**Mobile robot for disinfecting rooms by mist**

**Who needs it**
- Suppliers of hygiene equipment, who sell and service machines for hospitals, schools and stations.
- Their customers want corridors and halls misted at night without staff present.

**What it must do**
- Find its own way at up to 0.6 m/s, and stop before a stair edge.
- Carry 13 litres of water-based disinfectant, including dilute peroxide.
- Put out at least 1.5 litres of mist an hour and run for 4 hours on a charge.
- Release the mist at least 1.2 m above the floor, in several directions, without leaving puddles.

**Where it works**
- Indoors, on hard floors that its own mist may dampen.
- Full, it climbs 1:12 ramps and crosses 8 mm door sills.
- Full, it doesn't fall over on a 10° slope (the tilt test of IEC 60335-1).

**Size and mass**
- At most 500 mm wide and 1,550 mm high.
- Turns on the spot within a 750 mm circle.
- At most 50 kg empty, so that two people can lift it.
- Filled by hand, with the opening no higher than 1 m.

**Safety**
- An emergency stop ends driving and misting within 1 s.
- Its state can be seen from every side.
- One stuck or failed control must not put liquid on the floor or on electrics.

**Service**
- The wearing parts of the misting unit can be changed without taking off the body or the tank.

**Existing charging dock**
- Two sprung pins, 40 mm apart, 136 mm above the floor and 150 mm out from the wall.
- 29.4 V, 8 A. The robot may arrive 12 mm off line.

**Volume and cost**
- 200 a year.
- Works cost under €6,000 each, and tooling under €70,000 in all.

The designer's answer:

**What the brief comes to in numbers**

I estimate 40 kg empty. With 13 litres in the tank and about one in the misting chamber, that makes 54 kg, or 530 N, with its centre of mass about 400 mm up. A 1:12 ramp then pulls with 44 N. At 170 W, four hours take 680 Wh. x runs to the robot's left, y to the rear.

**Standing and driving on a small circle**

1. *Two driven wheels on the centre line.* The robot turns about its own axis, with no steering gear. Four steered wheels would need more drives and room for their swing. Two swivel casters stand ahead and two astern, 146 mm from the axle.

2. *One sprung axle, not two sprung wheels.* With separately sprung wheels, a side slope is first resisted by the casters alone: 306 N × 34 mm against 530 N × 400 mm, or about 3°. I therefore join both wheel carriers with a 5 × 48 mm steel beam. The axle rises and falls 10 mm each way but cannot roll, so the tyres at x = ±155 hold the robot sideways.

3. *Spring load.* Four springs of 1.08 N/mm, shortened by 36 mm, give 155 N. With the axle's own weight, each tyre bears about 112 N whatever the tank holds. At a friction of 0.65 the pair grips with about 145 N.

4. *Hub motors.* Ramp, rolling drag (about 10 N) and 1 m/s² together ask 108 N, or 3.8 N m a wheel at 70 mm radius. The bought 24 V hub motors give 4 N m rated and 10 N m peak, with no reducer. Their 3.2 N m brakes hold 91 N, twice the ramp's pull.

5. *Guides.* Each carrier runs on two hardened 12 mm rods, 84 mm apart, in ball bushings 57 mm long. The long bushings take the moment of the tyre's push.

6. *Sills.* I size for 10 mm. Acetal shoes on the caster forks end 3 mm above the floor and ramp up at 12°. They lift the caster by 7 mm, and the wheel rolls up the last 3.

**Making mist without wetting the floor**

7. *Ultrasonic atomisers, not nozzles.* A pump with nozzles is simpler, but its larger drops fall near the robot. I take a third of a litre an hour from each 15 W atomiser, to be tested. Five would just reach the target, so I fit six.

8. *Tank above the chamber.* A low tank would stand steadier but needs a pump. Here the liquid falls through a valve, and the filler still ends at 898 mm. The tank's drum holds about 9 litres and its narrower turret over 4. Rotational moulding makes this hollow shape in one piece from a cheap tool.

9. *Up and out.* A blower drives the fog under a baffle and up a 75 mm PVC pipe to three arms. They point left, right and back, so the robot doesn't drive into a jet of its own. The mouths lie about 1,370 mm up.

**Keeping liquid where it belongs**

10. *Two seats in series.* The feed valve has two normally shut seats, so one leaking seat lets nothing through. If a float sticks, the chamber spills by a standpipe into a drip tray, where a leak sensor cuts the second coil. The tray keeps 0.8 litres. Only after that does a tube lead liquid to the floor, past the electrics.

11. *Materials.* Tank, chamber, tray and the pipes for liquid are HDPE or PP, and the O-rings FKM, because of the peroxide. The mist board sits under a hood, with all leads entering from below.

**Seeing, stopping and docking**

12. *A slot round the body.* The laser scanner looks out through a gap 43.5 mm high. Four posts, the cable duct and the drain tube cast narrow shadows. A mast-top scanner would miss low obstacles.

13. *Stair edges.* Four sensors look down at 45° from the slot's ceiling. Their spots lie 245 mm beyond the leading casters. From 0.6 m/s the robot needs 30 mm for reaction and 180 mm at 1 m/s², or 210 mm.

14. *Power and stop.* The dock's 29.4 V suits a 25.2 V, 28 Ah pack: 706 Wh. The stop button lets the driver ramp down; after 0.6 s two relays cut drives and mist, and the brakes shut.

15. *Dock pads.* Two 32 mm brass pads have flat faces of 14 mm radius and stand 4 mm proud of the base. Diodes keep them dead off the dock.

**Frame and skin at 200 a year**

16. *Stacked plates on posts.* Laser-cut sheets need no tools, and a welded frame would need jigs and straightening. The bottom plate and the top deck, which take many threads, are steel; the other decks and shelves are aluminium.

17. *Formed covers.* Injection moulds for shells this size would consume the tooling budget. I vacuum form them in ABS, and both base shells come off one tool. Only the arm, a small hollow taper needed 600 times a year, gets an injection mould.

**How the pieces are made**

- Laser: plates, shelves, liners, lugs, gaskets; brackets are also bent.
- Vacuum forming, then routing: covers, polycarbonate light ring, PP tray, chamber and hood. These need draft and rounded corners.
- Turning: cap, mast union, filler neck, posts, dock pads.
- Milling: wheel carriers, spring blocks, screen housing, chamber cover.
- Sawing: mast, fog duct, drain and feed pipes.
- Printing: sensor holders and speaker ring.
- Bought: hub motors, casters, bushings, battery, driver, computer, scanner, camera, display, atomisers, blower, fan, valve, switches.

**Leads and hoses**

- Power and signal leads rise through a 40 mm duct at the left rear.
- Motor leads leave the hollow axles in a bow that follows the axle's travel.
- The only hose is a service hose, pushed on the drain cock behind the rear grille.

**Order of assembly**

1. Stand the rods in the bottom plate, slide on the carriers, then tighten the rods. Add motors, beam, springs, light ring and casters.
2. Fit battery, camera, boards and dock pads.
3. Plug the power board's leads, add both decks and the sensors, plug the sensors' leads, then hang the base shells.
4. Mount tray, chamber and mist board; seat the tank so that its feed pipe enters the chamber.
5. Close the body. Lower the top plate with the fog duct, guiding it through the body's open sides.
6. Fit lid, mast, arms, side panels and grille.

**Service**

The side panels lift off by hand. Two knurled nuts free a port over all six atomiser discs, which pull out with their horns.

**Check against the brief**

- Speed 0.6 m/s: met, 82 rpm on 140 mm tyres. Finding its way: to be tested.
- Stair edge: met on paper, 245 mm against 210. Just after a change of direction, before the casters have swung round, only 213 mm are left; to be tested. Until they have swung, the computer therefore holds the robot to 0.3 m/s, which needs 15 + 45 = 60 mm.
- 13 litres: met, the tank holds about 13.7. Dilute peroxide: HDPE, PP and FKM withstand it; discs and ABS arms are to be tested with the buyer's liquid.
- Mist 1.5 l/h, and no puddles: to be tested.
- 4 hours: not shown. 706 Wh against 680 is a thin margin, which the charging diodes' drop and the pack's ageing can use up. A larger pack or a lower draw has to be worked out, then tested.
- Mist height and directions: met, about 1,350 mm at the mouths' lower edge against 1,200, three ways.
- 1:12 ramp: met on dry floors, 145 N of grip against 108, and still 129 N at the ramp's foot, where the axle drops 6 mm. On a damp one, at a friction of 0.4, the grip is 90 N: enough to climb, not to accelerate at 1 m/s².
- 8 mm sill: from a standstill the tyres need a friction of at least 0.52. A dry floor's 0.65 gives that, a damp one's 0.4 doesn't: there the robot needs a run-up, whose speed has to be worked out. To be tested.
- 10° slope: by estimate the far casters lift at 10.6° lengthwise, and the robot falls at about 14°. Sideways it stays level to 12°. To be tested.
- Width 447 mm of 500, height 1,388 mm of 1,550, turning circle 672 mm of 750: met.
- 50 kg empty: met by the 40 kg estimate; to be weighed.
- Filling height: met, 898 mm of 1,000.
- Stop within 1 s: met by design, 0.6 s; to be tested.
- State seen all round: met by the ring at the foot, which is lit all round and which the computer can switch on, off or to blinking.
- One stuck or failed control: met on paper by the second seat, tray and leak sensor; to be tested.
- Wearing parts: met for the discs and horns. The floats screw out upward behind the side panels; whether blower and feed valve come out there past the tank is to be tried.
- Dock: met. The pads take 14 mm of error against 12, and the rear arm reaches 122 mm behind them, with the wall at 150.
- Cost and tooling: not costed; a priced parts list against €6,000 and tool quotes against €70,000 are needed. Formed covers, the shared base tool and untooled sheets serve them.

**What I accept**


- Changing an atomiser's oscillator or the 24 V converter means removing mast, lid, top plate, neck ring and half the body.

**Still open**

- Braking at 1 m/s² down a ramp loads the casters as 1.8 m/s² would on the level, about where the far pair lifts. The computer therefore keeps to 0.3 m/s and 0.5 m/s² down ramps, from before their upper edge, which is marked on its map. This eases the load to that of 1.3 m/s² and still stops the robot in 0.6 s; to be tested with a full tank.
- At the lid's top, a push of about 43 N from front or rear, or 49 N from the side, starts to tip the full robot. Empty, with only 168 N on its casters, it starts at about 24 N from front or rear. That is too little where people pass, so here the design misses. Before release the base needs feet, which the model that follows lacks, as far out as the 500 mm width, the ramps and the dock allow. Their reach and height have to be worked out: 100 mm ahead of the leading wheels a 1:12 ramp has already risen 8 mm, and a sill takes 10 mm, yet the feet must touch the floor before the robot is past its balance. So have their way past the light ring, their hold on the bottom plate, and the room under the dock's pins, for which I need the buyer's drawing. What push they catch is to be tested, full and empty.
- With a flat battery the brakes stay shut, and slip only at about 100 N. Pushed that hard above about 400 mm full, or 220 mm empty, the robot tips first. It needs a brake release that works without the pack, which isn't in the model yet.

design.py (build123d, millimetres) builds the pieces and their assembly, and ends with product, the parts list, where each made piece names the folder of its shop programs. Its other words: bodies: what moves as one, the first standing still; joins: how the copies of a body hold; joints: a tree, each at 0 in the pose drawn; stops: copies that meet at the end of a range; rolls: how it runs on the floor; springs: their two ends; cables: drawn only; order: each copy with the way it comes from, and how far; show: about six seconds of the product at work; comes_out: pulls right out; along: threaded on before the wire is fixed; carries: the load of its use; yearly: how many are made in a year; spec: the ratings, loads, sizes and flows of such a product; drives: what moves each axis; tools: tool points with their payload. Part 1 of 4:

FILE: design.py
"""Indoor mist disinfection robot: a two-wheeled base, an ultrasonic fogger under its tank, and a three-armed mast. The front is -y."""

import functools
import math

from build123d import *


def polar(radius, degrees, centre=(0, 0)):
    """The place at that angle from the front, toward +x."""
    return centre[0] + radius * math.sin(math.radians(degrees)), centre[1] - radius * math.cos(math.radians(degrees))


def corners(dx, dy, centre=(0, 0)):
    return [(centre[0] + u * dx, centre[1] + v * dy) for u, v in ((-1, -1), (1, -1), (1, 1), (-1, 1))]


def oblong(width, height, radius, centre=(0, 0)):
    return [(*spot, radius) for spot in corners(width / 2, height / 2, centre)]


def mirrored(points):
    """An outline from its half on +x."""
    return points + [(-p[0], *p[1:]) for p in points[::-1]]


# An outline is a list of (u, v) or (u, v, corner radius), anticlockwise; a profile is an outline in (radius, height).
PITCH = {3: 0.5, 4: 0.7, 5: 0.8, 6: 1, 12: 1.75}
CLEAR = {3: 3.4, 4: 4.5, 5: 5.5, 6: 6.6}
CLINCH_HOLE, STANDOFF_HOLE, STANDOFF, BOARD_T = 5.4, 4.2, 8, 1.6
GRIP = 0.02  # by which a bush or plug that is pushed in stands over its seat, a side
SIDES = (1, -1)  # the robot's left is +x

# ---- Skin, from the floor up; the covers are drawn at their heights about the robot's axis
WALL = 3
SEAM = 0.4  # base and body are formed in halves, which meet at the sides
RING_R, RING_Z0 = 201, 15
RING_TOP_R, RING_BORE_R, RING_TAB = 199, 193, (24, 179)
BASE_R, BASE_Z0, SLOT_Z0 = 210, 48, 213
BASE_Z1 = SLOT_Z0 - 0.6
BASE_LIP_R = 205.5  # the base steps in at its foot
BASE_PROFILE = [(0, 38), (BASE_LIP_R, 38), (BASE_LIP_R, 55, 3), (BASE_R, 62, 8), (BASE_R, 207, 8), (201, 221), (0, 221)]
WINDOW_Z, RECESS, RECESS_FLOOR, SLIT, PANE = 136, (82, 42), 201, (70, 14, 3.5), (78, 30)
LINER_T, LOWER_LINER_R, UPPER_LINER_R = 2, 205.5, 200
COLLAR_R, COLLAR_Z0, COLLAR_Z1, COLLAR_WALL, COLLAR_EDGE = 211, 260.5, 308, 4.5, 3
COLLAR_DIP_Z, COLLAR_DIP_X = 276, (101, 111)
WEEP, WEEP_R, WEEP_ANGLES = (16, 3), 203, range(15, 360, 30)  # slots that drain the collar, none of them over a sensor or a contact
CEILING_Z = COLLAR_Z0 - LINER_T
BODY_Z0, BODY_Z1, BODY_TOP_R, CREASE_Z = 266.5, 762, 194.5, 405
BODY_FLANK = [(204.5, CREASE_Z - 3, 10), (203.5, CREASE_Z + 3, 10), (200.5, 560, 2000), (199, 625, 3000), (BODY_TOP_R, 735, 300)]
BODY_PROFILE = [(0, 256), (205.5, 256), *BODY_FLANK, (BODY_TOP_R, 757, 6), (186, 770), (0, 770)]
SPEAKER_Z, SPEAKER_HOLE, SPEAKER_RINGS, SPEAKER_RING_HOLES = 337, 3, range(10, 50, 5), 8
DIMPLE_BALL, DIMPLE_DEEP, DIMPLE_TURN, DIMPLE_DROP, DIMPLE_TOP = 10, 0.7, 1.7, 7.5, 612
# Each row: its first step from the front, and its number of dimples, which stand two steps apart
DIMPLE_ROWS = [(24, 2), (21, 3), (20, 4), (19, 4), (18, 4), (17, 5), (18, 4), (17, 4), (18, 4), (17, 4), (18, 3), (19, 3), (18, 3), (19, 2), (20, 1)]
SCREEN_TILT, SCREEN_Y, SCREEN_Z = 15, -180, 698
SCREEN = Plane(origin=(0, SCREEN_Y, SCREEN_Z), x_dir=(1, 0, 0), z_dir=(0, -math.cos(math.radians(SCREEN_TILT)), math.sin(math.radians(SCREEN_TILT))))
POD_HALF, POD_LOW, POD_SAG, POD_DRAFT, POD_BLEND = 99, -66, 11, 25, 30
BEZEL_HALF, BEZEL_LOW, BEZEL_TOP, BEZEL_T, BEZEL_EAR, BEZEL_EDGE, BEZEL_BROW = 96, -62, 62, 12, 109, 3, 6
DISPLAY, DISPLAY_VIEW, DISPLAY_BACK = (166, 106, 9), (156, 98, 3), (130, 80, 14)  # 7 inch touch panel with its computer
BEZEL_SCREWS, BEZEL_PILOT, DISPLAY_ROOM, DISPLAY_GASKET_T = corners(89, 32, (0, -16)), (2.4, 8.5), 10, 1.5
PANEL_OUTLINE = mirrored([(131, 461, 70), (139, 590, 290), (58, 816, 48)])
PANEL_PROFILE = [(0, 440), (208, 440), (219, 560, 700), (216, 700, 600), (206, 785, 90), (181, 835), (0, 835)]
PANEL_X, PANEL_DRAFT, PANEL_EDGE, PANEL_GAP = 150, 5, 6, 0.6
PANEL_SEAT = [(0, 380), (BODY_FLANK[0][0], 380), BODY_FLANK[1][:2], *BODY_FLANK[2:], (BODY_TOP_R, 760, 12), (184.5, 774, 12), (184.5, 850), (0, 850)]
NECK_Z0, NECK_Z1, NECK_R = 748, 816, 179
NECK_PROFILE = [(0, NECK_Z0), (163, NECK_Z0, 5), (165, 762, 6), (NECK_R - 1, 781, 6), (NECK_R + 0.3, NECK_Z1 + 10), (0, NECK_Z1 + 10)]
SHOULDER_SEAL_R, SHOULDER_SEAL_FLAT, SHOULDER_SEAL_T, SHOULDER_SEAL_PRESS = (165.3, 190.5), -170, 2, 0.3  # the black shoulder between the neck and the body's rim
VENTS, VENT_STEP, VENT_WIDE, VENT_ENDS, VENT_TILT = 23, 3, 3, [(168.5, 767), (174, 775)], 30
VENT_PLANE = Plane(origin=(0, -VENT_ENDS[0][0], VENT_ENDS[0][1]), x_dir=(1, 0, 0), z_dir=(0, -math.cos(math.radians(VENT_TILT)), -math.sin(math.radians(VENT_TILT))))
LID_R, LID_Z0, LID_TOP, LID_PAD = 183.5, 806, 915, (108, 20, 906)
LID_PROFILE = [(0, LID_Z0 - 10), (LID_R + 0.2, LID_Z0 - 10), (LID_R - 1.8, 886, 28), (72, LID_TOP, 520), (0, LID_TOP)]
FILL_Y, FILL_FLOOR_Z, FILL_R, FILL_HOLE = -38, 872, (70, 84), 102
CAP_R, CAP_Z0, CAP_H = 62, 878, 26
CAP_ROOM, CAP_THREAD, CAP_PITCH, NECK_SEAL = 20, 96, 3, (110, 10, 2)  # the seal: outside, width, thickness
MAST_Y, PIPE_D, PIPE_WALL = 112, 75, 3  # PVC pipe 75 x 3
NUT_R, NUT_Z0, NUT_H, MAST_HOLE = 60, 883, 47, 123
SOCKET_R, SOCKET_Z0, SOCKET_H = 43, 916, 49
UNION_THREAD, UNION_PITCH, SOCKET_FLOOR, UNION_FLANGE_R, UNION_FLANGE_T = 100, 2, 10, 48.5, 7
FLUTES, FLUTE_D, FLUTE_DEEP, FLUTE_LONG = 20, 10, 0.8, 28
HUB_R, HUB_Z0, HUB_H, HUB_EDGE = 48, 1288, 80, 3
HUB_SOCKET, HUB_BORE_R, STUB_SEAT, PASSAGE = 28, 31, 38, (28, 36, 6)
ARM_Z, ARM_RISE, ARM_TURNS = 44, 10, (0, 90, 180)
ARM_SEAM, ARM_TIP = 88, 224
ARM_WALL, ARM_SPIGOT, MOULD_DRAFT = 3.5, 10, 0.7
STUB, STUB_WALL = (34, 42, 5), 2  # wide, high, corner radius; the stubs are pieces of their own
ARM_ROOT, ARM_MOUTH = (33, 41, 4.5), (29, 35, 4)

# ---- The back of the skin
HATCH_Z, HATCH, HATCH_FLOOR, HATCH_OPENING, GRILLE_T, FILTER_T = 352, (166, 116), 180, (130, 96, 8), 2, 6
HATCH_SCREWS, GRILLE_SLOTS = [(-74, 0), (74, 0)], (32, 4, 36, 7, 9)  # slots: length, width, column step, row step, rows
SWITCH_Z, SWITCH_PAD, SWITCH_FACE = (670, 618), (62, 112), 204  # stop button and key switch
SWITCH_D, SWITCH_HOLE, SWITCH_NOTCH = 22, 22.5, (3.2, 13.4)  # panel holes to IEC 60947-5-1; the notch's width, and its reach from the middle
SWITCH_THREAD, SWITCH_TAIL, CONTACT_BLOCK = 14, (20, 10), (30, 40, 34)  # 48 behind the panel's face, which leaves 6.5 to the fog duct
CONTACT_X, CONTACT_D, CONTACT_HEAD, CONTACT_STUD = 20, 32, 17, 18  # the pads stand 4 proud of the base, and take the dock's sprung pins 14 off centre
CONTACT_Y, CONTACT_PLAY = RECESS_FLOOR - WALL - 1, 1.5  # their carrier stands clear of the rear shell, which slips over them
CARRIER, CARRIER_T, CARRIER_FOOT, CARRIER_SCREWS = (76, 82), 5, 26, [(-29, 18), (29, 18)]

# ---- What holds the skin
RING_ANGLES, RING_SCREW_R = (-55, 0, 55), 187
RING_SCREWS = [polar(RING_SCREW_R, turn + angle) for turn in (0, 180) for angle in RING_ANGLES]
LUG_ANGLES, LUG_R, LUG_HIGH, LUG_T, INSERT = (-70, -20, 20, 70), 190, (14, 34), 10, (5, 8)  # the base shells hang under the mid deck
LUG_HOLES = [polar(LUG_R, turn + angle) for turn in (0, 180) for angle in LUG_ANGLES]
DRIVER_HOLE = 7  # in the slot's ceiling, over each of these screws
BODY_LUG_ANGLES, BODY_LUG_R, BODY_LUG_WIDE, BODY_LUG_T = (-60, 60), 176, 28, 6
HOOK_Z, HOOK_DROP, PEG_X, PEG_WIDE, MAGNET_X, MAGNET, MAGNET_SEAT = (480, 500), 6, 170, 6, 181, (6, 3), 6.1
SEAM_NOTCHES, NOTCH_DEEP = [HOOK_Z, (NECK_Z0 - 1, BODY_Z1 + 5)], LUG_T / 2 + 0.5
SERVICE_Z, SERVICE_HALF, SERVICE_CORNER = (490, 585), 95, 12  # the opening behind each side panel
NECK_BORE_R, NECK_SCREW_R, NECK_SCREW_ANGLES, NECK_RELIEF = 152, 147, (-120, -70, 70, 120), (166.5, 96)
NECK_SCREWS = [polar(NECK_SCREW_R, angle) for angle in NECK_SCREW_ANGLES]
LID_SCREWS = [polar(60, angle, (0, FILL_Y)) for angle in range(45, 360, 90)]
SPEAKER_Y, SPEAKER_RING_R, SPEAKER_SCREWS = -184, 54, corners(30, 30)

# ---- Running gear
WHEEL_X, WHEEL_R, WHEEL_WIDE, RIM_R, AXLE_D, AXLE_FLATS = 155, 70, 45, 57, 16, 14
HUB_BEARING, HUB_BEARING_Z = (17, 35, 10), (-22, 10)  # 6003
HUB_BRAKE, BRAKE_Z, BRAKE_GAP = (71, 15), -7, 0.2
# The robot stands on a diamond. A beam joins the two wheel carriers, so the axle rises and falls as one and cannot roll: the drive wheels hold the robot
# sideways, and the casters stand as far ahead and astern as they can swivel
CASTERS, CASTER_R, CASTER_WIDE, CASTER_TRAIL, CASTER_HOLES, CASTER_PLATE = corners(50, 146), 25, 20, 16, corners(18, 18), (48, 3)
CASTER_LEG_T, CASTER_AXLE = 2.5, (8, 5.2)
SHOE_T, SHOE_HEEL, SHOE_RAMP, SHOE_LONG = 5, (12, 3), 12, 40  # the heel: before the axle, over the floor; the ramp: degrees
SHOE_TOOTH = (14, 8, 4)  # behind the swivel's axis, width, height
BEAM_T, GUIDE_PILOT, GUIDE_THREAD = 5, (9, 4.5), 18
GUIDE_X, GUIDE_Y, GUIDE_D, TRAVEL, BUMP_D, BUMP_T = 107, 42, 12, 10, 20, 3
BLOCK, EAR_Z, TONGUE, CLAMP_GAP, CLAMP_T, CLAMP_SCREWS = (30, 112), (15, 73), 48, 1.5, 10, corners(8, 16)  # heights from the axle
BUSH, BUSH_SEAT_D, BUSH_SHOULDER = (21, 57), 21.05, (14, 3)  # ball bushing LM12LUU: outside, length; the shoulder under it: bore, height
UPPER_BLOCK_H, GUIDE_SEAT, DOWEL_Y = 24, 8, 15
SPRING_WIRE, SPRING_D, SPRING_COILS, SPRING_PRELOAD = 1.8, 26, 7, 36

# ---- Frame
PLATE_R, PLATE_Z0, PLATE_T, SHEET_T = 200, 67, 5, 3
PLATE_Z1 = PLATE_Z0 + PLATE_T
WHEEL_SLOT, CARRIER_SLOT = (127, 78), (60, 27, 46)
MID_Z, DECK_Z, DECK_R, UPRIGHT = SLOT_Z0 - SHEET_T, COLLAR_Z0 + COLLAR_WALL, 201.5, 157
FLOOR_Z = DECK_Z + SHEET_T
CHAMBER_SHELF_Z, TANK_SHELF_Z, SHOULDER_Z = (FLOOR_Z + UPRIGHT + k * (UPRIGHT + SHEET_T) for k in range(3))
TOP_Z = FILL_FLOOR_Z - WALL - SHEET_T
COLUMNS, POST_AF, POST_STUD, POST_THREAD = corners(122, 122), 16, 13, 15
SHELF_R, SHELF_FLAT, SHOULDER_FLATS = 188, 176, (-152, 184)
HEAD_POSTS = mirrored([(137, 5), (72, 120)])
TOP_OUTLINE = mirrored([(62, -114, 40), (155, 2, 20), (86, 132, 20), (38, 173, 30)])
CABLE_DUCT, CABLE_DUCT_D, CABLE_DUCT_WALL, CABLE_DUCT_RIM = (142, 80), 40, 2, 25  # clear of the boards and of the scanner's view astern; its rim stands over the deck
BUSHING_D, SIDE_BUSHING, HOOD_BUSHING = 30, (148, 45), (86, -118)  # the leads pass down by the first pair, and up into the hood by the second
BUSHINGS = mirrored([SIDE_BUSHING, HOOD_BUSHING])
KERB = (4, 10)  # round the top deck; it stands higher than the dips in the collar's rim
CEILING_SCREWS = [polar(182, angle) for angle in (-100, -60, 0, 60, 100, 180)]
GUIDES = [(side * GUIDE_X, y) for side in SIDES for y in (-GUIDE_Y, GUIDE_Y)]
DOWELS = [(side * GUIDE_X, y) for side in SIDES for y in (-DOWEL_Y, DOWEL_Y)]
SPRING_Z0, SPRING_Z1 = WHEEL_R + EAR_Z[1], MID_Z - UPPER_BLOCK_H

# ---- Electrics
BATTERY, BATTERY_Y, PAD_T, PAD_SQUEEZED = (116, 156, 120), -42, 6, 4
GUARD_Y, GUARD_T, GUARD_LEG, GUARD_FOOT, GUARD_LIP, PAD = -65, 2, 60, 24, 25, (20, 56)
GUARD_SCREWS, BATTERY_STOP = corners(BATTERY[0] / 2 + 16, 18), (60, 90)
STOP_Y = (BATTERY_Y - BATTERY[1] / 2 - PAD_SQUEEZED, BATTERY_Y + BATTERY[1] / 2)
BAY_Y, BAY_SHELF, BAY_SHELF_T, SPACER, SPACERS = 114, (172, 108), 2, 40, corners(78, 46)
BAY_Z = [PLATE_Z1 + k * (SPACER + BAY_SHELF_T) for k in range(3)]
UNIT, UNIT_SCREWS = (112, 80, 30), corners(45, 45)  # the cases of the motor driver and the computer
POWER_BOARD, POWER_HOLES, MAIN_FUSE, FUSE_PEG = (166, 104), corners(66, 46), (50, 30), 2.4  # the main fuse's holder stands on a peg
MIST_BOARD, MIST_HOLES, MIST_Y = (130, 70), corners(60, 30), -135
HOOD, HOOD_WALL, HOOD_DRAFT, HOOD_SEAL = mirrored([(64, -174, 12), (108, -145, 12), (108, -94, 12)]), 2, 3, (6, 3, 2)  # the seal: width, thickness, squeezed
PILLAR, PILLARS = 55, mirrored([(76, -146)])
SCANNER_Y, SCANNER_R, SCANNER_H, SCANNER_SCREWS, SCANNER_HOLE = -130, 38, (21, 20), corners(20, 20), 20
BRACKET_T, BRACKET_FOOT, FOOT_HOLE = 2, 24, 15
FOOT_SCREWS = [(-18, FOOT_HOLE), (18, FOOT_HOLE)]
CAMERA, CAMERA_Y, CAMERA_SCREWS = (90, 25, 25), -167, (-22.5, 22.5)
CAMERA_BRACKET, BLOWER_BRACKET = (60, 74), (80, 80)
FAN, FAN_BORE, FAN_SCREWS = (80, 25), 76, corners(71.5 / 2, 71.5 / 2)  # the standard 80 mm fan
CONVERTER, CONVERTER_SPOT, CONVERTER_FOOT, CONVERTER_SCREWS = (74, 74, 32), (151, -25), (11, 3), corners(32, 25)
LED_Z, LED_HOLE, LED_HOLE_D = (44, 54), (-132, 102), 12
# Four drop sensors look down over the base's rim from the slot's ceiling. Their spots lie 217 to each side, outside the tyres, and 245 beyond the leading
# casters; from 0.6 m/s the robot stops in 210 (50 ms, then 1 m/s2, at which all four casters stay down, on a 1:12 ramp too)
DROP_ANGLES, DROP_R, DROP_TILT, DROP_SENSOR, DROP_EYE = (-150, -30, 30, 150), 181, 45, (19, 12, 9), (-6, -12)
HOLDER, HOLDER_Y, HOLDER_EAR, HOLDER_SCREW_X, HOLDER_SPIGOT = (23, 22, 17.5), -2, (8, 2.5), 15.5, (8, 5, 14)  # the spigot: outside, bore, length
DROP_AT = [Rot(0, 0, angle) * Pos(0, -DROP_R, CEILING_Z) for angle in DROP_ANGLES]
HOLDER_SCREWS = [tuple((place * Pos(side * HOLDER_SCREW_X, 0)).position)[:2] for place in DROP_AT for side in SIDES]
PLUG = (12, 8, 6, 10)  # wide, thick, length inside the socket and outside

# ---- Wet side
TRAY, TRAY_Y, TRAY_CORNER, TRAY_H, TRAY_WALL, TRAY_SCREWS = (222, 260), 30, 55, 24, 2, [(-80, -60), (80, -60), (80, 110)]
LEAK_SCREW, LEAK_SENSOR, LEAK_EAR = (-20, 125), (22, 10), (17, 10, 2)  # the ear: reach, width, thickness
DECK_SCREWS = [*TRAY_SCREWS, *((CONVERTER_SPOT[0] + x, CONVERTER_SPOT[1] + y) for x, y in CONVERTER_SCREWS)]
DRAIN, DRAIN_D, DRAIN_WALL, DRAIN_WEIR = (-95, 78), 16, 2, 16  # the tube stands over the tray's floor, so that the tray keeps 0.8 litres
TUB, TUB_Y, TUB_DEEP, TUB_CORNER, TUB_DRAFT, TUB_SLOPE, TUB_FLANGE = (176, 220), 43, 100, 33, 3, 25, (220, 264, 45)
TUB_SCREW_X, TUB_SCREW_STEP, SLEEVE_D = 101, 66, 7
TUB_SCREWS = [*mirrored([(TUB_SCREW_X, k * TUB_SCREW_STEP) for k in (-1, 0, 1)]), *corners(50, 123)]
TUB_Z = CHAMBER_SHELF_Z + SHEET_T
GASKET_T, GASKET_SQUEEZED, COVER_T = 6, 4, 10
PAN, PAN_DEEP = (174, 232, 33), 10  # the cover's rim makes a pan under every wet joint
COVER_Z = TUB_Z + WALL + GASKET_SQUEEZED
# Places in the chamber and on its cover are given about the tub's middle
ATOMISERS, ATOMISER = [(42 * k - 11, y) for y in (-73, -19) for k in (1, 0, -1)], (38, 52, 26)
ATOMISER_HEAD, ATOMISER_NECK, DISC_D, DISC_T = (36, 8), (25, 1.5, 14), 20, 1.5  # the neck: thread, pitch, length
LIQUID, HORN = 43, (5, 53)  # over the discs; the horn's radius at its mouth, and its height
BAFFLE, BAFFLE_Y, BAFFLE_GROOVE = (156, 5, 35), -4, 1  # behind all the discs
FITTING_D, FITTING_THREAD, FITTING_FLANGE, SEAL_GROOVE = 12, 18, (22, 3), (2.6, 1.55)  # the groove takes an O-ring of 2 mm cord
LEVEL_SWITCHES, FLOAT_THREAD, FLOAT_FLANGE, FLOAT_BODY = [(-34, 19), (38, 19)], (20, 1.5), 28, (18, 22)  # each float passes its own tapped hole
# The overflow stands between the floats, 27 from the middle of the bath, with its weir 25 over the high float
OVERFLOW, OVERFLOW_D, OVERFLOW_WEIR, OVERFLOW_FLANGE, OVERFLOW_TAIL = (10, 15), 16, LIQUID + 29, 26, (14, 40)  # tail: thread, length
WELL_D, WELL_WALL, WELL_SEAT, WELL_FOOT, WELL_VENT = 25, 1.5, 3, 12, 8  # its foot: over the discs
SPOUT, SPOUT_BAR, SPOUT_Y, SPOUT_INLET, SPOUT_THREAD = (57, 37), 25, (-10, 28), 8, 14  # the cock's outlet ends over the drip tray
PORT, PORT_OPENING, PORT_LAP, PORT_LID_T, PORT_SEAL, PORT_STUD_Y = (-13, -47), (114, 80, 11), 8, 10, (3, 2), 55  # over all six discs; the seal: thickness, squeezed
PORT_STUDS = [(PORT[0], PORT[1] + side * PORT_STUD_Y) for side in SIDES]
VALVE_R, VALVE_H, FEED_D, FEED_WALL, FEED_SOCKET, GROMMET_D = 17, 84, 12, 1.5, 15, 18
VALVE_COILS = (30, 56)  # two seats in series
BLOWER_R, BLOWER_T, BLOWER_OUTLET, BLOWER_EARS, BLOWER_SEAL = 37, 30, (38, 50), [(31, 31), (-31, -31)], (3, 3, 2)  # the seal: width, thickness, squeezed
BLOWER_X, BLOWER_Y, BLOWER_Z = TUB_SCREW_X - FOOT_HOLE, TUB_Y - TUB_SCREW_STEP / 2, BLOWER_OUTLET[1] + BLOWER_SEAL[2]  # two of the cover's screws hold its bracket
DUCT_SEAT, DUCT_SOCKET_H, DUCT_SPIGOT_R, DUCT_SOCKET_R, DUCT_LEAD_IN = 15, 42, 40, 45, (1.5, 5)
UNION_SPIGOT, UNION_BASE_T = (42, 24), 12
KEY_PINS, KEY_SEAT_D, KEY_DEEP, KEY_HOLE = [polar(45, angle) for angle in (150, 210)], 3.1, 6.5, (3.2, 5)
UNION_SCREWS = [polar(54, angle) for angle in range(45, 360, 90)]
TANK_R, TANK_FLAT, TANK_GROOVE, TANK_WALL, TANK_EDGE = 160, -140, 44, 4, 8
TANK_H, TANK_SHOULDER, TURRET, TURRET_Y, SUMP = 273, 147, (250, 176, 80), -36, (46, 14)
TANK_Z = TANK_SHELF_Z + SHEET_T
SUMP_SPOT, BOSS, BOSS_SEAT, BOSS_PORT_X = (44, -48), (72, 14), 60.2, 18  # beside the chamber's port, so that a hand gets in there
FEED = (SUMP_SPOT[0] + BOSS_PORT_X, SUMP_SPOT[1])
TANK_BEADS, TANK_BEAD = ((-85, 150), (-120, 175), (-150, 110), (160, 135)), (20, 4, 74)  # angle and reach from the sump; radius, depth, start
FILLER_R, FILLER_SEAT, FILLER_BORE_R, TANK_PAD, TANK_PAD_X = 44, 88.2, 40, (30, 70, 7), 94
STRAINER_SEAT, STRAINER_DEEP = (42, 3), 60

# ---- Where the leads meet the two boards, about each board's middle
POWER_PLUGS = {"battery": (75, 30), "drives": (75.5, -30), "charge": (-38, 44), "mist": (24, -42), "signal": (-38, 22), "stop": (-38, 32), "computer": (6, -44),
               "io": (-77, 0), "light": (-77, 31), **{f"drop {k + 1}": (-55, 46 - 8 * k) for k in range(4)}}
MIST_PLUGS = {"mist": (58, 6), "signal": (36, -28), "display": (-2, -28), "leak": (-27, -28), "key": (-46, -28), "blower": (14, 28), "fan": (0, 28), "valve": (-14, 28),
              "low": (-58, 13), "high": (-58, 1), "tank": (-58, -13),
              **{f"atomiser {3 * half + k + 1}": (side * (26 + 11 * k), 28) for half, side in enumerate(SIDES) for k in range(3)}}


# ---- Helpers
UP = (Align.CENTER, Align.CENTER, Align.MIN)
DOWN = (Align.CENTER, Align.CENTER, Align.MAX)
FLIP = Rot(180, 0, 0)


def outline(points, inset=0, axis=False):
    """The face within an outline, moved inward by inset; with axis, the side on u = 0 stays."""
    spots = [Vector(*p[:2]) for p in points]
    sides = list(zip(spots, spots[1:] + spots[:1]))
    ways = [(b - a).normalized() for a, b in sides]
    moves = [0 if axis and a.X == b.X == 0 else inset for a, b in sides]
    turns = []
    for k, (point, spot) in enumerate(zip(points, spots)):
        a, b = ways[k - 1], ways[k]
        sine = a.cross(b).Z
        spot += (b * moves[k - 1] - a * moves[k]) / sine
        radius = point[2] - math.copysign(1, sine) * inset if len(point) > 2 else 0
        half = math.radians(a.get_angle(b)) / 2
        reach, sink = radius * math.tan(half), radius * (1 / math.cos(half) - 1)
        turns.append((spot - a * reach, spot + (b - a).normalized() * sink, spot + b * reach) if radius > 0 else (spot,))
    edges = []
    for here, there in zip(turns, turns[1:] + turns[:1]):
        if len(here) == 3:
            edges.append(Edge.make_three_point_arc(*here))
        if (there[0] - here[-1]).length > 1e-6:
            edges.append(Edge.make_line(here[-1], there[0]))
    return Face(Wire(edges))


def sized(d, spots, centre=(0, 0)):
    """Holes of one diameter, as (x, y, d)."""
    return [(centre[0] + x, centre[1] + y, d) for x, y in spots]


def circles(spots):
    return [Face(Wire.make_circle(d / 2, Plane((x, y, 0)))) for x, y, d in spots]


def turned(profile, inset=0):
    """A profile revolved about z."""
    with BuildPart() as p:
        with BuildSketch(Plane.XZ):
            add(outline(profile, inset, axis=True))
        revolve(axis=Axis.Z)
    return p.part


def drafted(plane, points, z0, z1, draft, inset=0):
    """An outline on a plane, from z0 to z1, that narrows by the draft as z rises."""
    slope = math.radians(draft)
    with BuildPart() as p:
        for z in (z0, z1):
            with BuildSketch(plane.offset(z)):
                add(outline(points, inset / math.cos(slope) + z * math.tan(slope)))
        loft(ruled=True)
    return p.part


def flat(face, thickness, holes=()):
    """A piece of sheet: its outline less its round holes."""
    with BuildPart() as p:
        with BuildSketch():
            add(face)
            if holes:
                add(circles(holes), mode=Mode.SUBTRACT)
        extrude(amount=thickness)
    return p.part


def disc(radius):
    return circles([(0, 0, 2 * radius)])[0]


def pipe(d, wall, length):
    return flat(disc(d / 2), length, [(0, 0, d - 2 * wall)])


def tapped(size, depth):
    """A blind tapped hole down from z = 0: countersunk, and drilled four pitches deeper than its thread."""
    core, floor = (size - PITCH[size]) / 2, -depth - 4 * PITCH[size]
    return turned([(0, floor - 0.6 * core), (core, floor), (core, -depth), (size / 2, -depth), (size / 2, -0.3), (size / 2 + 0.3, 0), (0, 0)])


def drilled(d, depth):
    """A blind hole down from z = 0, with the drill's point."""
    return turned([(0, -depth - 0.3 * d), (d / 2, -depth), (d / 2, 0), (0, 0)])


def between(z0, z1):
    return Solid.make_box(600, 600, z1 - z0, Plane((-300, -300, z0)))


def front_half(z0, z1):
    return Solid.make_box(600, 300, z1 - z0, Plane((-300, -300 - SEAM / 2, z0)))


def front(y, z=0):
    """The plane that looks forward at that y, with its origin at height z."""
    return Plane((0, y, z), x_dir=(1, 0, 0), z_dir=(0, -1, 0))


def facing(spot, way):
    """A place whose z points that way."""
    return Plane(spot, x_dir=(0, 1, 0) if way[0] else (1, 0, 0), z_dir=way).location


def seams(shape, one, other):
    """The edges of a shape at which the faces of two solids meet."""
    skins = sorted((one.shell(), other.shell()), key=lambda s: s.area)
    box = skins[0].bounding_box().add(skins[0].bounding_box(), 1)
    near = [e for e in shape.edges() if all(low - 1 <= v <= high + 1 for low, v, high in zip(box.min, e @ 0.5, box.max))]
    return [e for e in near if all(skin.distance_to(e @ t) < 1e-3 for skin in skins for t in (0.3, 0.7))]


def sunk(body, z, size, floor, corner, inset):
    """A flat-floored recess with drafted, rounded walls in the front of a formed body."""
    with BuildPart() as room:
        add(drafted(Plane((0, -floor, z), x_dir=(1, 0, 0), z_dir=(0, 1, 0)), oblong(*size, corner), -30, inset, 15, -inset))
        fillet(room.faces().sort_by(Axis.Y)[-1].edges(), 2.5 + inset)
    with BuildPart() as p:
        add(body)
        add(room.part, mode=Mode.SUBTRACT)
        fillet(seams(p.part, body, room.part), WALL + 1 - inset)
    return p.part


def raised(body, z, size, face, corner, inset):
    """A flat-topped pad with sloping, rounded sides on the front of a formed body."""
    with BuildPart() as pad:
        add(drafted(front(-face, z), oblong(*size, corner), -25, -inset, 40, inset))
        fillet(pad.faces().sort_by(Axis.Y)[0].edges(), WALL + 2 - inset)
    with BuildPart() as p:
        add(body)
        add(pad.part)
        fillet(seams(p.part, body, pad.part), WALL + 1 + inset)
    return p.part


def tabbed(radius, angles, width, reach):
    """A round opening with screw tabs that reach in to that radius."""
    with BuildSketch() as s:
        Circle(radius)
        with Locations([Rot(0, 0, angle) * Pos(0, -reach - 20) for angle in angles]):
            RectangleRounded(width, 40, 4, mode=Mode.SUBTRACT)
        fillet([v for v in s.vertices() if abs(math.hypot(v.X, v.Y) - radius) < 0.01 and abs(v.Y) > 1], 4)
    return s.sketch


# ---- Skin: thermoformed covers. Each *_form(inset) is the solid within the outer face (0) or the inner face (the wall).
@functools.cache
def base_form(inset):
    return sunk(turned(BASE_PROFILE, inset), WINDOW_Z, RECESS, RECESS_FLOOR, 4, inset)


def base_shell(opening):
    """Front and rear come off one tool, and differ in what is cut out of the recess."""
    with BuildPart() as p:
        add(base_form(0))
        add(base_form(WALL), mode=Mode.SUBTRACT)
        add(front_half(BASE_Z0, BASE_Z1), mode=Mode.INTERSECT)
        with BuildSketch(front(-RECESS_FLOOR, WINDOW_Z)):
            add(opening)
        extrude(amount=WALL + 1, both=True, mode=Mode.SUBTRACT)
    return p.part


def make_base_shell():
    """The slit shows the camera."""
    return base_shell(outline(oblong(*SLIT)))


def contact_opening():
    with BuildSketch() as s:
        SlotCenterToCenter(2 * CONTACT_X, CONTACT_D + 2 * CONTACT_PLAY)
    return s.sketch.face()


def make_rear_base_shell():  # it slips over the charging contacts and carries no lead
    return base_shell(contact_opening())


def ring_form(inset):
    return turned([(0, RING_Z0 - 10), (RING_R + 0.4, RING_Z0 - 10), (RING_TOP_R, PLATE_Z0, 5), (0, PLATE_Z0)], inset)


def ring_opening():
    return tabbed(RING_BORE_R, [turn + angle for turn in (0, 180) for angle in RING_ANGLES], *RING_TAB)


def make_light_ring():
    with BuildPart() as p:
        add(ring_form(0))
        add(ring_form(WALL), mode=Mode.SUBTRACT)
        add(between(RING_Z0, PLATE_Z0 + 1), mode=Mode.INTERSECT)
        with BuildSketch(Plane.XY.offset(PLATE_Z0)):
            add(ring_opening())
            with Locations(RING_SCREWS):
                Circle(CLEAR[4] / 2)
        extrude(amount=-WALL - 1, mode=Mode.SUBTRACT)
    return p.part


def collar_form(inset):
    return turned([(0, COLLAR_Z0), (COLLAR_R - 0.8, COLLAR_Z0, 6), (COLLAR_R + 0.3, COLLAR_Z1 + 12), (0, COLLAR_Z1 + 12)], inset)


def collar_dip():
    """What is taken off the collar's rim, seen from the front."""
    low, high = COLLAR_DIP_X
    return [(-low, COLLAR_DIP_Z, 6), (low, COLLAR_DIP_Z, 6), (high, COLLAR_Z1, 6), (150, COLLAR_Z1), (150, COLLAR_Z1 + 20), (-150, COLLAR_Z1 + 20), (-150, COLLAR_Z1),
            (-high, COLLAR_Z1, 6)]


SPIGOT_HOLES = sized(HOLDER_SPIGOT[0] + 0.4, [polar(DROP_R, angle) for angle in DROP_ANGLES])
DRIVER_HOLES = sized(DRIVER_HOLE, LUG_HOLES)
CEILING_HOLES = [(0, SCANNER_Y, 2 * SCANNER_R + 2), (*CABLE_DUCT, CABLE_DUCT_D + 0.6), (*DRAIN, DRAIN_D + 2), *sized(POST_AF + 4, COLUMNS), *SPIGOT_HOLES,
                 *DRIVER_HOLES, *sized(CLEAR[3], CEILING_SCREWS + HOLDER_SCREWS)]
COLLAR_HOLES = CEILING_HOLES + sized(CLEAR[3], [*DECK_SCREWS, LEAK_SCREW])  # with room for the tips of the deck's screws
WEEP_AT = [Rot(0, 0, angle) * Pos(0, -WEEP_R) for angle in WEEP_ANGLES]


def make_collar():
    """A tray under the top deck; the body's halves stand inside its rim, and what runs down them leaves by the weep slots."""
    with BuildPart() as p:
        add(collar_form(0))
        add(collar_form(COLLAR_WALL), mode=Mode.SUBTRACT)
        add(between(COLLAR_Z0 - 1, COLLAR_Z1), mode=Mode.INTERSECT)
        fillet(p.faces().sort_by(Axis.Z)[-1].outer_wire().edges(), COLLAR_EDGE)
        with BuildSketch(Plane.XZ):  # the rim dips at the back too, for the air inlet and the drain hose
            add(outline(collar_dip()))
        extrude(amount=COLLAR_R + 1, both=True, mode=Mode.SUBTRACT)
        with BuildSketch(Plane.XY.offset(COLLAR_Z0)):
            add(circles(COLLAR_HOLES))
            with Locations(WEEP_AT):
                SlotOverall(*WEEP)
        extrude(amount=COLLAR_WALL + 1, mode=Mode.SUBTRACT)
    return p.part


@functools.cache
def body_radius(z):
    return (outline(BODY_PROFILE) & Edge.make_line((0, z), (BASE_R, z))).edge().length


@functools.cache
def body_front_form(inset):
    """A plinth swells out of the barrel to carry the screen."""
    barrel = turned(BODY_PROFILE, inset)
    plinth = drafted(SCREEN, [(-POD_HALF, POD_LOW, 30), (0, POD_LOW - POD_SAG, 400), (POD_HALF, POD_LOW, 30), (POD_HALF, 130), (-POD_HALF, 130)], -60, 35, POD_DRAFT,
                     inset)
    with BuildPart() as p:
        add(turned([*BODY_PROFILE[:-3], (BODY_TOP_R, 900), (0, 900)], inset))
        tall = p.part
        add(plinth)
        fillet([e for e in seams(p.part, tall, plinth) if e.center().Z < 810], POD_BLEND + inset)
        with BuildSketch(SCREEN.offset(-inset)):
            with Locations((0, 40)):
                Rectangle(400, 300)
        extrude(amount=90, mode=Mode.SUBTRACT)
        add(turned([(0, 200), (300, 200), (300, 700), *BODY_PROFILE[-3:]], inset), mode=Mode.INTERSECT)
    return p.part


@functools.cache
def body_rear_form(inset):
    """Built facing the front, like its fellow, and turned round when it is placed."""
    with_hatch = sunk(turned(BODY_PROFILE, inset), HATCH_Z, (HATCH[0] + 6, HATCH[1] + 6), HATCH_FLOOR, 10, inset)
    return raised(with_hatch, sum(SWITCH_Z) / 2, SWITCH_PAD, SWITCH_FACE, 28, inset)


def speaker_holes():
    """One in the middle, and rings that are each turned half a step from the last."""
    step, middle = 360 / SPEAKER_RING_HOLES, (0, SPEAKER_Z)
    return sized(SPEAKER_HOLE, [middle, *(polar(radius, step * (k + ring / 2), middle) for ring, radius in enumerate(SPEAKER_RINGS) for k in range(SPEAKER_RING_HOLES))])


def dimple_centres():
    """The centre of the ball that shapes each dimple of the two patches below the screen."""
    spots = [(side * (first + 2 * k) * DIMPLE_TURN, DIMPLE_TOP - row * DIMPLE_DROP) for side in SIDES for row,
             (first, count) in enumerate(DIMPLE_ROWS) for k in range(count)]
    return [(*polar(body_radius(z) + DIMPLE_BALL / 2 - DIMPLE_DEEP, angle), z) for angle, z in spots]


def body_shell(form):
    with BuildPart() as p:
        add(form(0))
        add(form(WALL), mode=Mode.SUBTRACT)
        add(front_half(BODY_Z0, BODY_Z1), mode=Mode.INTERSECT)
        for z0, z1 in SEAM_NOTCHES:  # for the side panels' hook and lug
            with BuildSketch(front(0, (z0 + z1) / 2)):
                Rectangle(2 * BASE_R, z1 - z0)
            extrude(amount=NOTCH_DEEP, mode=Mode.SUBTRACT)
        with BuildSketch(Plane.YZ):  # a hand reaches the chamber's port, the mist board, the blower and the valve here
            with Locations((0, sum(SERVICE_Z) / 2)):
                RectangleRounded(2 * SERVICE_HALF, SERVICE_Z[1] - SERVICE_Z[0], SERVICE_CORNER)
        extrude(amount=BASE_R, both=True, mode=Mode.SUBTRACT)
    return p.part


SCREEN_OPENING = oblong(DISPLAY_BACK[0] + 6, DISPLAY_BACK[1] + 6, 6)


def make_body_front():
    with BuildPart() as p:
        add(body_shell(body_front_form))
        with BuildSketch(SCREEN):
            add(outline(SCREEN_OPENING))
            with Locations(BEZEL_SCREWS):
                Circle(CLEAR[3] / 2)
        extrude(amount=WALL + 1, both=True, mode=Mode.SUBTRACT)
        with BuildSketch(front(-180)):
            add(circles(speaker_holes()))
        extrude(amount=30, mode=Mode.SUBTRACT)
        with Locations([Plane((x, y, z), x_dir=(0, 0, 1), z_dir=(x, y, 0)) for x, y, z in dimple_centres()]):
            Sphere(DIMPLE_BALL / 2, mode=Mode.SUBTRACT)
    return p.part


def make_body_rear():
    with BuildPart() as p:
        add(body_shell(body_rear_form))
        with BuildSketch(front(-HATCH_FLOOR, HATCH_Z)):
            RectangleRounded(*HATCH_OPENING)
            with Locations(HATCH_SCREWS):
                Circle(CLEAR[4] / 2)
        extrude(amount=WALL + 1, both=True, mode=Mode.SUBTRACT)
        with BuildSketch(front(-SWITCH_FACE)):
            with Locations([(0, z) for z in SWITCH_Z]):
                Circle(SWITCH_HOLE / 2)
                SlotCenterPoint((0, SWITCH_NOTCH[1] / 2), (0, SWITCH_NOTCH[1] - SWITCH_NOTCH[0] / 2), SWITCH_NOTCH[0])
        extrude(amount=WALL + 1, both=True, mode=Mode.SUBTRACT)
    return p.part


@functools.cache
def panel_form(inset):
    barrel = turned(PANEL_PROFILE, inset).rotate(Axis.Z, 180)
    walls = drafted(Plane.YZ.offset(PANEL_X), PANEL_OUTLINE, -20, 80, PANEL_DRAFT, inset)
    with BuildPart() as p:
        add(barrel)
        add(walls, mode=Mode.INTERSECT)
        fillet(seams(p.part, barrel, walls), PANEL_EDGE - inset)
    return p.part


def make_side_panel():
    with BuildPart() as p:
        add(panel_form(0))
        add(panel_form(WALL), mode=Mode.SUBTRACT)
        add(turned(PANEL_SEAT, -PANEL_GAP).rotate(Axis.Z, 180), mode=Mode.SUBTRACT)
    return p.part


def neck_form(inset):
    return turned(NECK_PROFILE, inset)


def vent_ends():
    """The two ends of each vent, on the plane from which all of them are cut."""
    return [[VENT_PLANE.to_local_coords(Vector(*polar(radius, (k - (VENTS - 1) / 2) * VENT_STEP), z)) for radius, z in VENT_ENDS] for k in range(VENTS)]


def neck_opening():
    with BuildSketch() as s:
        Circle(NECK_RELIEF[0])  # room for the back of the screen
        with Locations((0, -NECK_BORE_R - 10)):
            Rectangle(2 * NECK_RELIEF[1], NECK_BORE_R, mode=Mode.INTERSECT)
        fillet(s.vertices().group_by(Axis.Y)[0], 6)
        add(tabbed(NECK_BORE_R, NECK_SCREW_ANGLES, 20, NECK_SCREW_R - 7))
    return s.sketch


def make_neck_ring():
    with BuildPart() as p:
        add(neck_form(0))
        add(neck_form(WALL), mode=Mode.SUBTRACT)
        add(between(NECK_Z0 - 1, NECK_Z1), mode=Mode.INTERSECT)
        with BuildSketch(Plane.XY.offset(NECK_Z0)):
            add(neck_opening())
            with Locations(NECK_SCREWS):
                Circle(CLEAR[4] / 2)
        extrude(amount=40, mode=Mode.SUBTRACT)
        with BuildSketch(VENT_PLANE.offset(5)):
            for low, high in vent_ends():
                SlotCenterPoint(tuple((low + high) / 2)[:2], tuple(high)[:2], VENT_WIDE)
        extrude(amount=-40, mode=Mode.SUBTRACT)
    return p.part


def make_shoulder_seal():
    """An apron: its bore is bonded to the neck ring and its edge presses on the body's rim, so that what drips off the lid runs down outside."""
    inner, outer = SHOULDER_SEAL_R
    with BuildSketch() as s:
        Circle(outer)
        with Locations((0, SHOULDER_SEAL_FLAT)):
            Rectangle(2 * outer, outer, align=(Align.CENTER, Align.MAX), mode=Mode.SUBTRACT)
    return flat(s.sketch, SHOULDER_SEAL_T, [(0, 0, 2 * inner)])


@functools.cache
def lid_form(inset):
    crown = turned(LID_PROFILE, inset)
    well = turned([(0, FILL_FLOOR_Z), (FILL_R[0], FILL_FLOOR_Z, 3), (FILL_R[1], LID_TOP + 10), (0, LID_TOP + 10)], -inset).moved(Pos(0, FILL_Y))
    with BuildPart() as p:
        add(crown)
        add(well, mode=Mode.SUBTRACT)
        fillet(seams(p.part, crown, well), 5 - inset)
        x, y, z = LID_PAD
        add(turned([(0, z - 25), (40, z - 25), (40, z - 16), (14, z, 8), (0, z)], inset).moved(Pos(x, y)))
    return p.part


def make_lid():
    with BuildPart() as p:
        add(lid_form(0))
        add(lid_form(WALL), mode=Mode.SUBTRACT)
        add(between(LID_Z0, LID_TOP + 1), mode=Mode.INTERSECT)
        with BuildSketch(Plane.XY.offset(FILL_FLOOR_Z - WALL - 1)):
            add(circles([(0, FILL_Y, FILL_HOLE), (0, MAST_Y, MAST_HOLE), *sized(CLEAR[4], LID_SCREWS)]))
        extrude(amount=60, mode=Mode.SUBTRACT)
    return p.part


def make_mast_seal():  # a strip on the edge of the lid's opening, pressed by the union nut
    with BuildPart() as p:
        add(turned(LID_PROFILE))
        add(turned(LID_PROFILE, WALL), mode=Mode.SUBTRACT)
        add(pipe(MAST_HOLE, 2, LID_TOP - LID_Z0).moved(Pos(0, MAST_Y, LID_Z0)), mode=Mode.INTERSECT)
    return p.part


BEZEL_OUTLINE = [(-BEZEL_HALF, BEZEL_LOW, 8), (0, BEZEL_LOW - POD_SAG, 400), (BEZEL_HALF, BEZEL_LOW, 8), (BEZEL_HALF, BEZEL_TOP, 4), (-BEZEL_HALF, BEZEL_TOP, 4)]
BEZEL_FOOT = [*BEZEL_OUTLINE[:3], *mirrored([(BEZEL_HALF, BEZEL_TOP - 8, 14), (BEZEL_EAR, BEZEL_TOP, 1)])]  # with the ears that run into the body's rim
DISPLAY_POCKET = oblong(DISPLAY[0] + 0.6, DISPLAY[1] + 0.6, 3)


def make_screen_housing():
    """Built on the screen's plane: z points at the user."""
    with BuildPart() as p:
        with BuildSketch():
            add(outline(BEZEL_OUTLINE))
        extrude(amount=BEZEL_T)
        fillet(p.faces().sort_by(Axis.Z)[-1].edges(), BEZEL_EDGE)
        with BuildSketch(Plane.YZ):  # the top edge rolls back toward the neck
            add(outline([(2 * BEZEL_LOW, -1), (BEZEL_TOP, -1), (BEZEL_TOP, BEZEL_T, BEZEL_BROW), (2 * BEZEL_LOW, BEZEL_T)]))
        extrude(amount=BEZEL_EAR, both=True, mode=Mode.INTERSECT)
        add(flat(outline(BEZEL_FOOT), BEZEL_T / 2))
        add(flat(outline(DISPLAY_POCKET), DISPLAY_ROOM), mode=Mode.SUBTRACT)
        add(flat(outline(oblong(*DISPLAY_VIEW)), BEZEL_T), mode=Mode.SUBTRACT)
        with Locations(BEZEL_SCREWS):
            Cylinder(BEZEL_PILOT[0] / 2, BEZEL_PILOT[1], align=UP, mode=Mode.SUBTRACT)
    return p.part


def make_display_gasket():  # it presses the display onto its seat, and keeps drips out
    return flat(outline(oblong(*DISPLAY[:2], 3)) - outline(oblong(*DISPLAY_VIEW), -0.5), DISPLAY_GASKET_T)


def make_neck_seal():  # its lip lies round the filler neck, so that what is spilt stays in the lid's well
    return pipe(*NECK_SEAL)


# ---- Cap, mast and head
PIPE_R, PIPE_BORE_R = PIPE_D / 2, PIPE_D / 2 - PIPE_WALL
NUT_ROOM = SOCKET_Z0 + UNION_FLANGE_T - NUT_Z0
MAST_Z0 = SOCKET_Z0 + SOCKET_FLOOR
CAP_PROFILE = [(1, CAP_ROOM), (CAP_THREAD / 2 + 0.5, CAP_ROOM), (CAP_THREAD / 2 + 0.5, CAP_ROOM - 6), (CAP_THREAD / 2, CAP_ROOM - 6), (CAP_THREAD / 2, 0.5),
               (CAP_THREAD / 2 + 0.5, 0), (CAP_R - 0.5, 0), (CAP_R, 0.5),
               (CAP_R, CAP_H, 5), (CAP_R - 12, CAP_H, 8), (CAP_R - 20, CAP_H - 2, 8), (1, CAP_H - 2)]
NUT_PROFILE = [(UNION_THREAD / 2 + 0.5, 0), (NUT_R - 0.5, 0), (NUT_R, 0.5), (NUT_R, NUT_H, 3), (SOCKET_R + 0.5, NUT_H), (SOCKET_R + 0.5, NUT_ROOM),
               (UNION_THREAD / 2 + 0.5, NUT_ROOM),
               (UNION_THREAD / 2 + 0.5, NUT_ROOM - 5), (UNION_THREAD / 2, NUT_ROOM - 5), (UNION_THREAD / 2, 0.5)]
SOCKET_PROFILE = [(PIPE_BORE_R, 0), (UNION_FLANGE_R - 0.5, 0), (UNION_FLANGE_R, 0.5), (UNION_FLANGE_R, UNION_FLANGE_T), (SOCKET_R, UNION_FLANGE_T),
                  (SOCKET_R, SOCKET_H - 1), (SOCKET_R - 1, SOCKET_H),
                  (PIPE_R + 1.1, SOCKET_H), (PIPE_R + 0.1, SOCKET_H - 1), (PIPE_R + 0.1, SOCKET_FLOOR), (PIPE_BORE_R, SOCKET_FLOOR)]


def make_cap():  # the hole in the middle vents the tank
    return turned(CAP_PROFILE)


def flute_centres(radius):
    return [polar(radius + FLUTE_D / 2 - FLUTE_DEEP, (k + 0.5) * 360 / FLUTES) for k in range(FLUTES)]


def fluted(profile, radius, top):
    with BuildPart() as p:
        add(turned(profile))
        with BuildSketch(Plane.XY.offset(top)):
            add(circles(sized(FLUTE_D, flute_centres(radius))))
        extrude(amount=-FLUTE_LONG, mode=Mode.SUBTRACT)
    return p.part


def make_union_nut():
    return fluted(NUT_PROFILE, NUT_R, NUT_H)

def make_mast_socket():
    with BuildPart() as p:
        add(fluted(SOCKET_PROFILE, SOCKET_R, SOCKET_H))
        with BuildSketch():  # for the pins that set the arms' direction
            add(circles(sized(KEY_HOLE[0], KEY_PINS)))
        extrude(amount=KEY_HOLE[1], mode=Mode.SUBTRACT)
    return p.part


def make_mast():
    return pipe(PIPE_D, PIPE_WALL, HUB_Z0 + HUB_SOCKET - MAST_Z0)


def arm_plane(turn):
    """In the hub: z runs out along the arm, y upward."""
    return Plane(Pos(0, 0, ARM_Z) * Rot(0, 0, turn) * Rot(0, -ARM_RISE, 0) * Plane.YZ.location)


HUB_PROFILE = [(PIPE_R + 1.1, 0), (HUB_R, 0, 2), (HUB_R, HUB_H, HUB_EDGE), (0, HUB_H), (0, HUB_H - WALL), (HUB_BORE_R, HUB_H - WALL), (HUB_BORE_R, HUB_SOCKET),
               (PIPE_R + 0.1, HUB_SOCKET), (PIPE_R + 0.1, 1)]


def stub_socket():
    return outline(oblong(*STUB), -0.1)


def make_hub():
    """The mast is cemented into it from below, and a stub into each of its three sockets."""
    with BuildPart() as p:
        add(turned(HUB_PROFILE).rotate(Axis.Z, 270))
        for turn in ARM_TURNS:
            with BuildSketch(arm_plane(turn).offset(STUB_SEAT)):
                add(stub_socket())
            extrude(amount=HUB_R, mode=Mode.SUBTRACT)
            with BuildSketch(arm_plane(turn).offset(STUB_SEAT)):
                RectangleRounded(*PASSAGE)
            extrude(amount=-STUB_SEAT / 2, mode=Mode.SUBTRACT)
    return p.part


def make_arm_stub():
    return flat(outline(oblong(*STUB)) - outline(oblong(*STUB), STUB_WALL), ARM_SEAM - STUB_SEAT)


def make_arm():
    """Built along z from its seam; the spigot is cemented in the stub."""
    length = ARM_TIP - ARM_SEAM
    with BuildPart() as p:
        for z, size in ((0, ARM_ROOT), (length, ARM_MOUTH)):
            with BuildSketch(Plane.XY.offset(z)):
                RectangleRounded(*size)
        loft()
        add(drafted(Plane.XY, oblong(*STUB), -ARM_SPIGOT, 0, -MOULD_DRAFT, STUB_WALL + 0.1))
        chamfer(p.faces().sort_by(Axis.Z)[0].edges(), 0.5)
        for z, size, wall in ((-ARM_SPIGOT, STUB, STUB_WALL + 1.4), (length, ARM_MOUTH, ARM_WALL)):
            with BuildSketch(Plane.XY.offset(z)):
                add(outline(oblong(*size), wall))
        loft(mode=Mode.SUBTRACT)
    return p.part


# ---- What is bonded into the covers or screwed to them
def make_body_lug():
    """Its back follows the body's inner face; it lies at the front."""
    with BuildSketch() as s:
        Circle(BODY_TOP_R - WALL - 0.05)
        with Locations((0, 9 - BODY_LUG_R - 20)):
            RectangleRounded(BODY_LUG_WIDE, 40, 4, mode=Mode.INTERSECT)
    return flat(s.sketch, BODY_LUG_T, [(0, -BODY_LUG_R, CLEAR[4])])


def wall_block(points, profile):
    """A block whose back follows the inner face of the cover with that profile, drawn lying: x is the radius, y the height."""
    with BuildSketch() as s:
        add(outline(points))
        add(outline(profile, WALL + 0.1, axis=True), mode=Mode.INTERSECT)
    return flat(s.sketch, LUG_T)


def make_base_lug():
    """A gusset whose top takes a threaded insert; its screw is turned with a key in the scanner's slot."""
    inner, (short, long) = LUG_R - 6, LUG_HIGH
    with BuildPart() as p:
        add(wall_block([(inner, MID_Z - short, 3), (PLATE_R, MID_Z - long, 3), (230, MID_Z - long), (230, MID_Z), (inner, MID_Z)], BASE_PROFILE))
        with Locations(Pos(LUG_R, MID_Z, LUG_T / 2) * Rot(-90, 0, 0)):
            add(drilled(INSERT[0], INSERT[1] + 2), mode=Mode.SUBTRACT)
    return p.part


def make_panel_hook():
    """Its lip drops behind the body's wall."""
    (low, high), wall = HOOK_Z, body_radius(HOOK_Z[0])
    inner, outer = wall - WALL - 0.5, wall + 1.5
    return wall_block([(inner - 7, low - HOOK_DROP, 2), (inner - 1.5, low - HOOK_DROP), (inner, low - HOOK_DROP + 2), (inner, low), (outer, low), (outer, low - HOOK_DROP),
                       (230, low - HOOK_DROP), (230, high + 24), (outer, high + 24), (outer, high), (inner - 7, high, 2)], PANEL_PROFILE)


def make_panel_lug():
    """Its peg drops into the shoulder ring, and a magnet keeps it down: the panel is lifted off by hand."""
    low, high, outer = NECK_Z0, NECK_Z0 + BODY_LUG_T, BODY_TOP_R + 2
    near, far, tip = PEG_X - PEG_WIDE / 2, PEG_X + PEG_WIDE / 2, NECK_Z0 - HOOK_DROP
    with BuildPart() as p:
        add(wall_block([(near, tip + 2), (near + 1.5, tip), (far - 1.5, tip), (far, tip + 2), (far, low), (outer, low), (outer, low - 22), (230, low - 22),
                        (230, high + 14), (outer, high + 14), (outer, high), (near, high, 2)], PANEL_PROFILE))
        with Locations(Pos(MAGNET_X, low, LUG_T / 2) * Rot(-90, 0, 0)):
            Cylinder(MAGNET_SEAT / 2, BODY_LUG_T, align=UP, mode=Mode.SUBTRACT)
    return p.part


def make_nut_block():
    return flat(outline(oblong(16, 20, 2)), LUG_T, [(0, 0, 4)])


def make_speaker_ring():
    """Built from the speaker's seat toward the wall, to which it is bonded."""
    with BuildPart() as p:
        add(turned([(36, 0), (SPEAKER_RING_R, 0), (SPEAKER_RING_R, 20), (SPEAKER_RING_R - 4, 20), (SPEAKER_RING_R - 4, 9), (36, 9)]))
        add(turned(BODY_PROFILE, WALL + 0.05).moved(front(SPEAKER_Y, SPEAKER_Z).location.inverse()), mode=Mode.INTERSECT)
        with Locations(SPEAKER_SCREWS):
            Cylinder(1.2, 9, align=UP, mode=Mode.SUBTRACT)
    return p.part


def make_window():
    return flat(outline(oblong(*PANE, 3)), 2)


CONTACT_PROFILE = [(0, -CONTACT_STUD), (2, -CONTACT_STUD), (2.5, 0.5 - CONTACT_STUD), (2.5, -2), (1.9, -2), (1.9, 0), (CONTACT_D / 2, 0),
                   (CONTACT_D / 2, CONTACT_HEAD, 2), (0, CONTACT_HEAD)]


def make_charging_contact():
    return turned(CONTACT_PROFILE)


def make_grille():
    """It carries the filter and the fan, and covers the way to the drain cock."""
    length, width, across, down, rows = GRILLE_SLOTS
    with BuildSketch() as s:
        RectangleRounded(*HATCH, 8)
        with GridLocations(across, down, 2, rows):
            SlotOverall(length, width, mode=Mode.SUBTRACT)
    return flat(s.sketch, GRILLE_T, sized(CLEAR[4], HATCH_SCREWS + FAN_SCREWS))


def make_filter():
    """Its notches grip the fan's four spacers; it is pulled out between two of them."""
    with BuildSketch() as s:
        Rectangle(FAN[0], FAN[0])
        with Locations(corners(FAN[0] / 2, FAN[0] / 2)):
            notch = FAN[0] - 2 * FAN_SCREWS[2][0] + SLEEVE_D
            RectangleRounded(notch, notch, SLEEVE_D / 2, mode=Mode.SUBTRACT)
    return flat(s.sketch, FILTER_T)


def make_lower_liner():
    return flat(disc(LOWER_LINER_R), LINER_T, [(*CABLE_DUCT, CABLE_DUCT_D + 0.2), (*DRAIN, DRAIN_D + 2), *sized(POST_AF + 4, COLUMNS), *sized(CLEAR[4], LUG_HOLES)])


def make_upper_liner():
    return flat(disc(UPPER_LINER_R), LINER_T, CEILING_HOLES)


EYE = Plane(origin=(0, *DROP_EYE), x_dir=(1, 0, 0), z_dir=(0, -math.sin(math.radians(DROP_TILT)), -math.cos(math.radians(DROP_TILT))))


def make_sensor_holder():
    """It hangs from z = 0, above the scanner's plane, and aims a drop sensor down and outward; its spigot takes the lead through the deck."""
    (outside, bore, long), (wide, high, deep) = HOLDER_SPIGOT, DROP_SENSOR
    with BuildPart() as p:
        with Locations((0, HOLDER_Y)):
            Box(*HOLDER, align=DOWN)
        split(bisect_by=EYE, keep=Keep.BOTTOM)
        with BuildSketch():
            SlotCenterToCenter(2 * HOLDER_SCREW_X, HOLDER_EAR[0])
            add(circles([(side * HOLDER_SCREW_X, 0, CLEAR[3]) for side in SIDES]), mode=Mode.SUBTRACT)
        extrude(amount=-HOLDER_EAR[1])
        Cylinder(outside / 2, long, align=UP)
        chamfer(p.faces().sort_by(Axis.Z)[-1].edges(), 0.5)
        with BuildSketch(EYE):
            Rectangle(wide + 0.4, high + 0.4)
        extrude(amount=-deep, mode=Mode.SUBTRACT)
        with BuildSketch(Plane.XY.offset(long)):
            Circle(bore / 2)
        extrude(amount=-long - deep, mode=Mode.SUBTRACT)
    return p.part


# ---- Frame
PLATE_TAPS = [*(hole for spot in CASTERS for hole in sized(5, CASTER_HOLES, spot)), *sized(4, GUARD_SCREWS, (0, GUARD_Y)), *sized(4, SPACERS + UNIT_SCREWS, (0, BAY_Y)),
              *(hole for line in (CAMERA_Y, STOP_Y[0]) for hole in sized(4, [(x, -y) for x, y in FOOT_SCREWS], (0, line))), *sized(4, FOOT_SCREWS, (0, STOP_Y[1])),
              *sized(4, RING_SCREWS), *sized(4, [(x, -y) for x, y in CARRIER_SCREWS], (0, CONTACT_Y))]
PILOT_HOLES, PILOT_LEAD_IN = sized(GUIDE_PILOT[0], GUIDES), 0.3
DECK_TAPS = sized(3, [*CEILING_SCREWS, *HOLDER_SCREWS, *DECK_SCREWS, LEAK_SCREW])
SHOULDER_NUTS = [*NECK_SCREWS, *(polar(BODY_LUG_R, turn + angle) for turn in (0, 180) for angle in BODY_LUG_ANGLES)]
MAGNETS = [(side * MAGNET_X, 0) for side in SIDES]
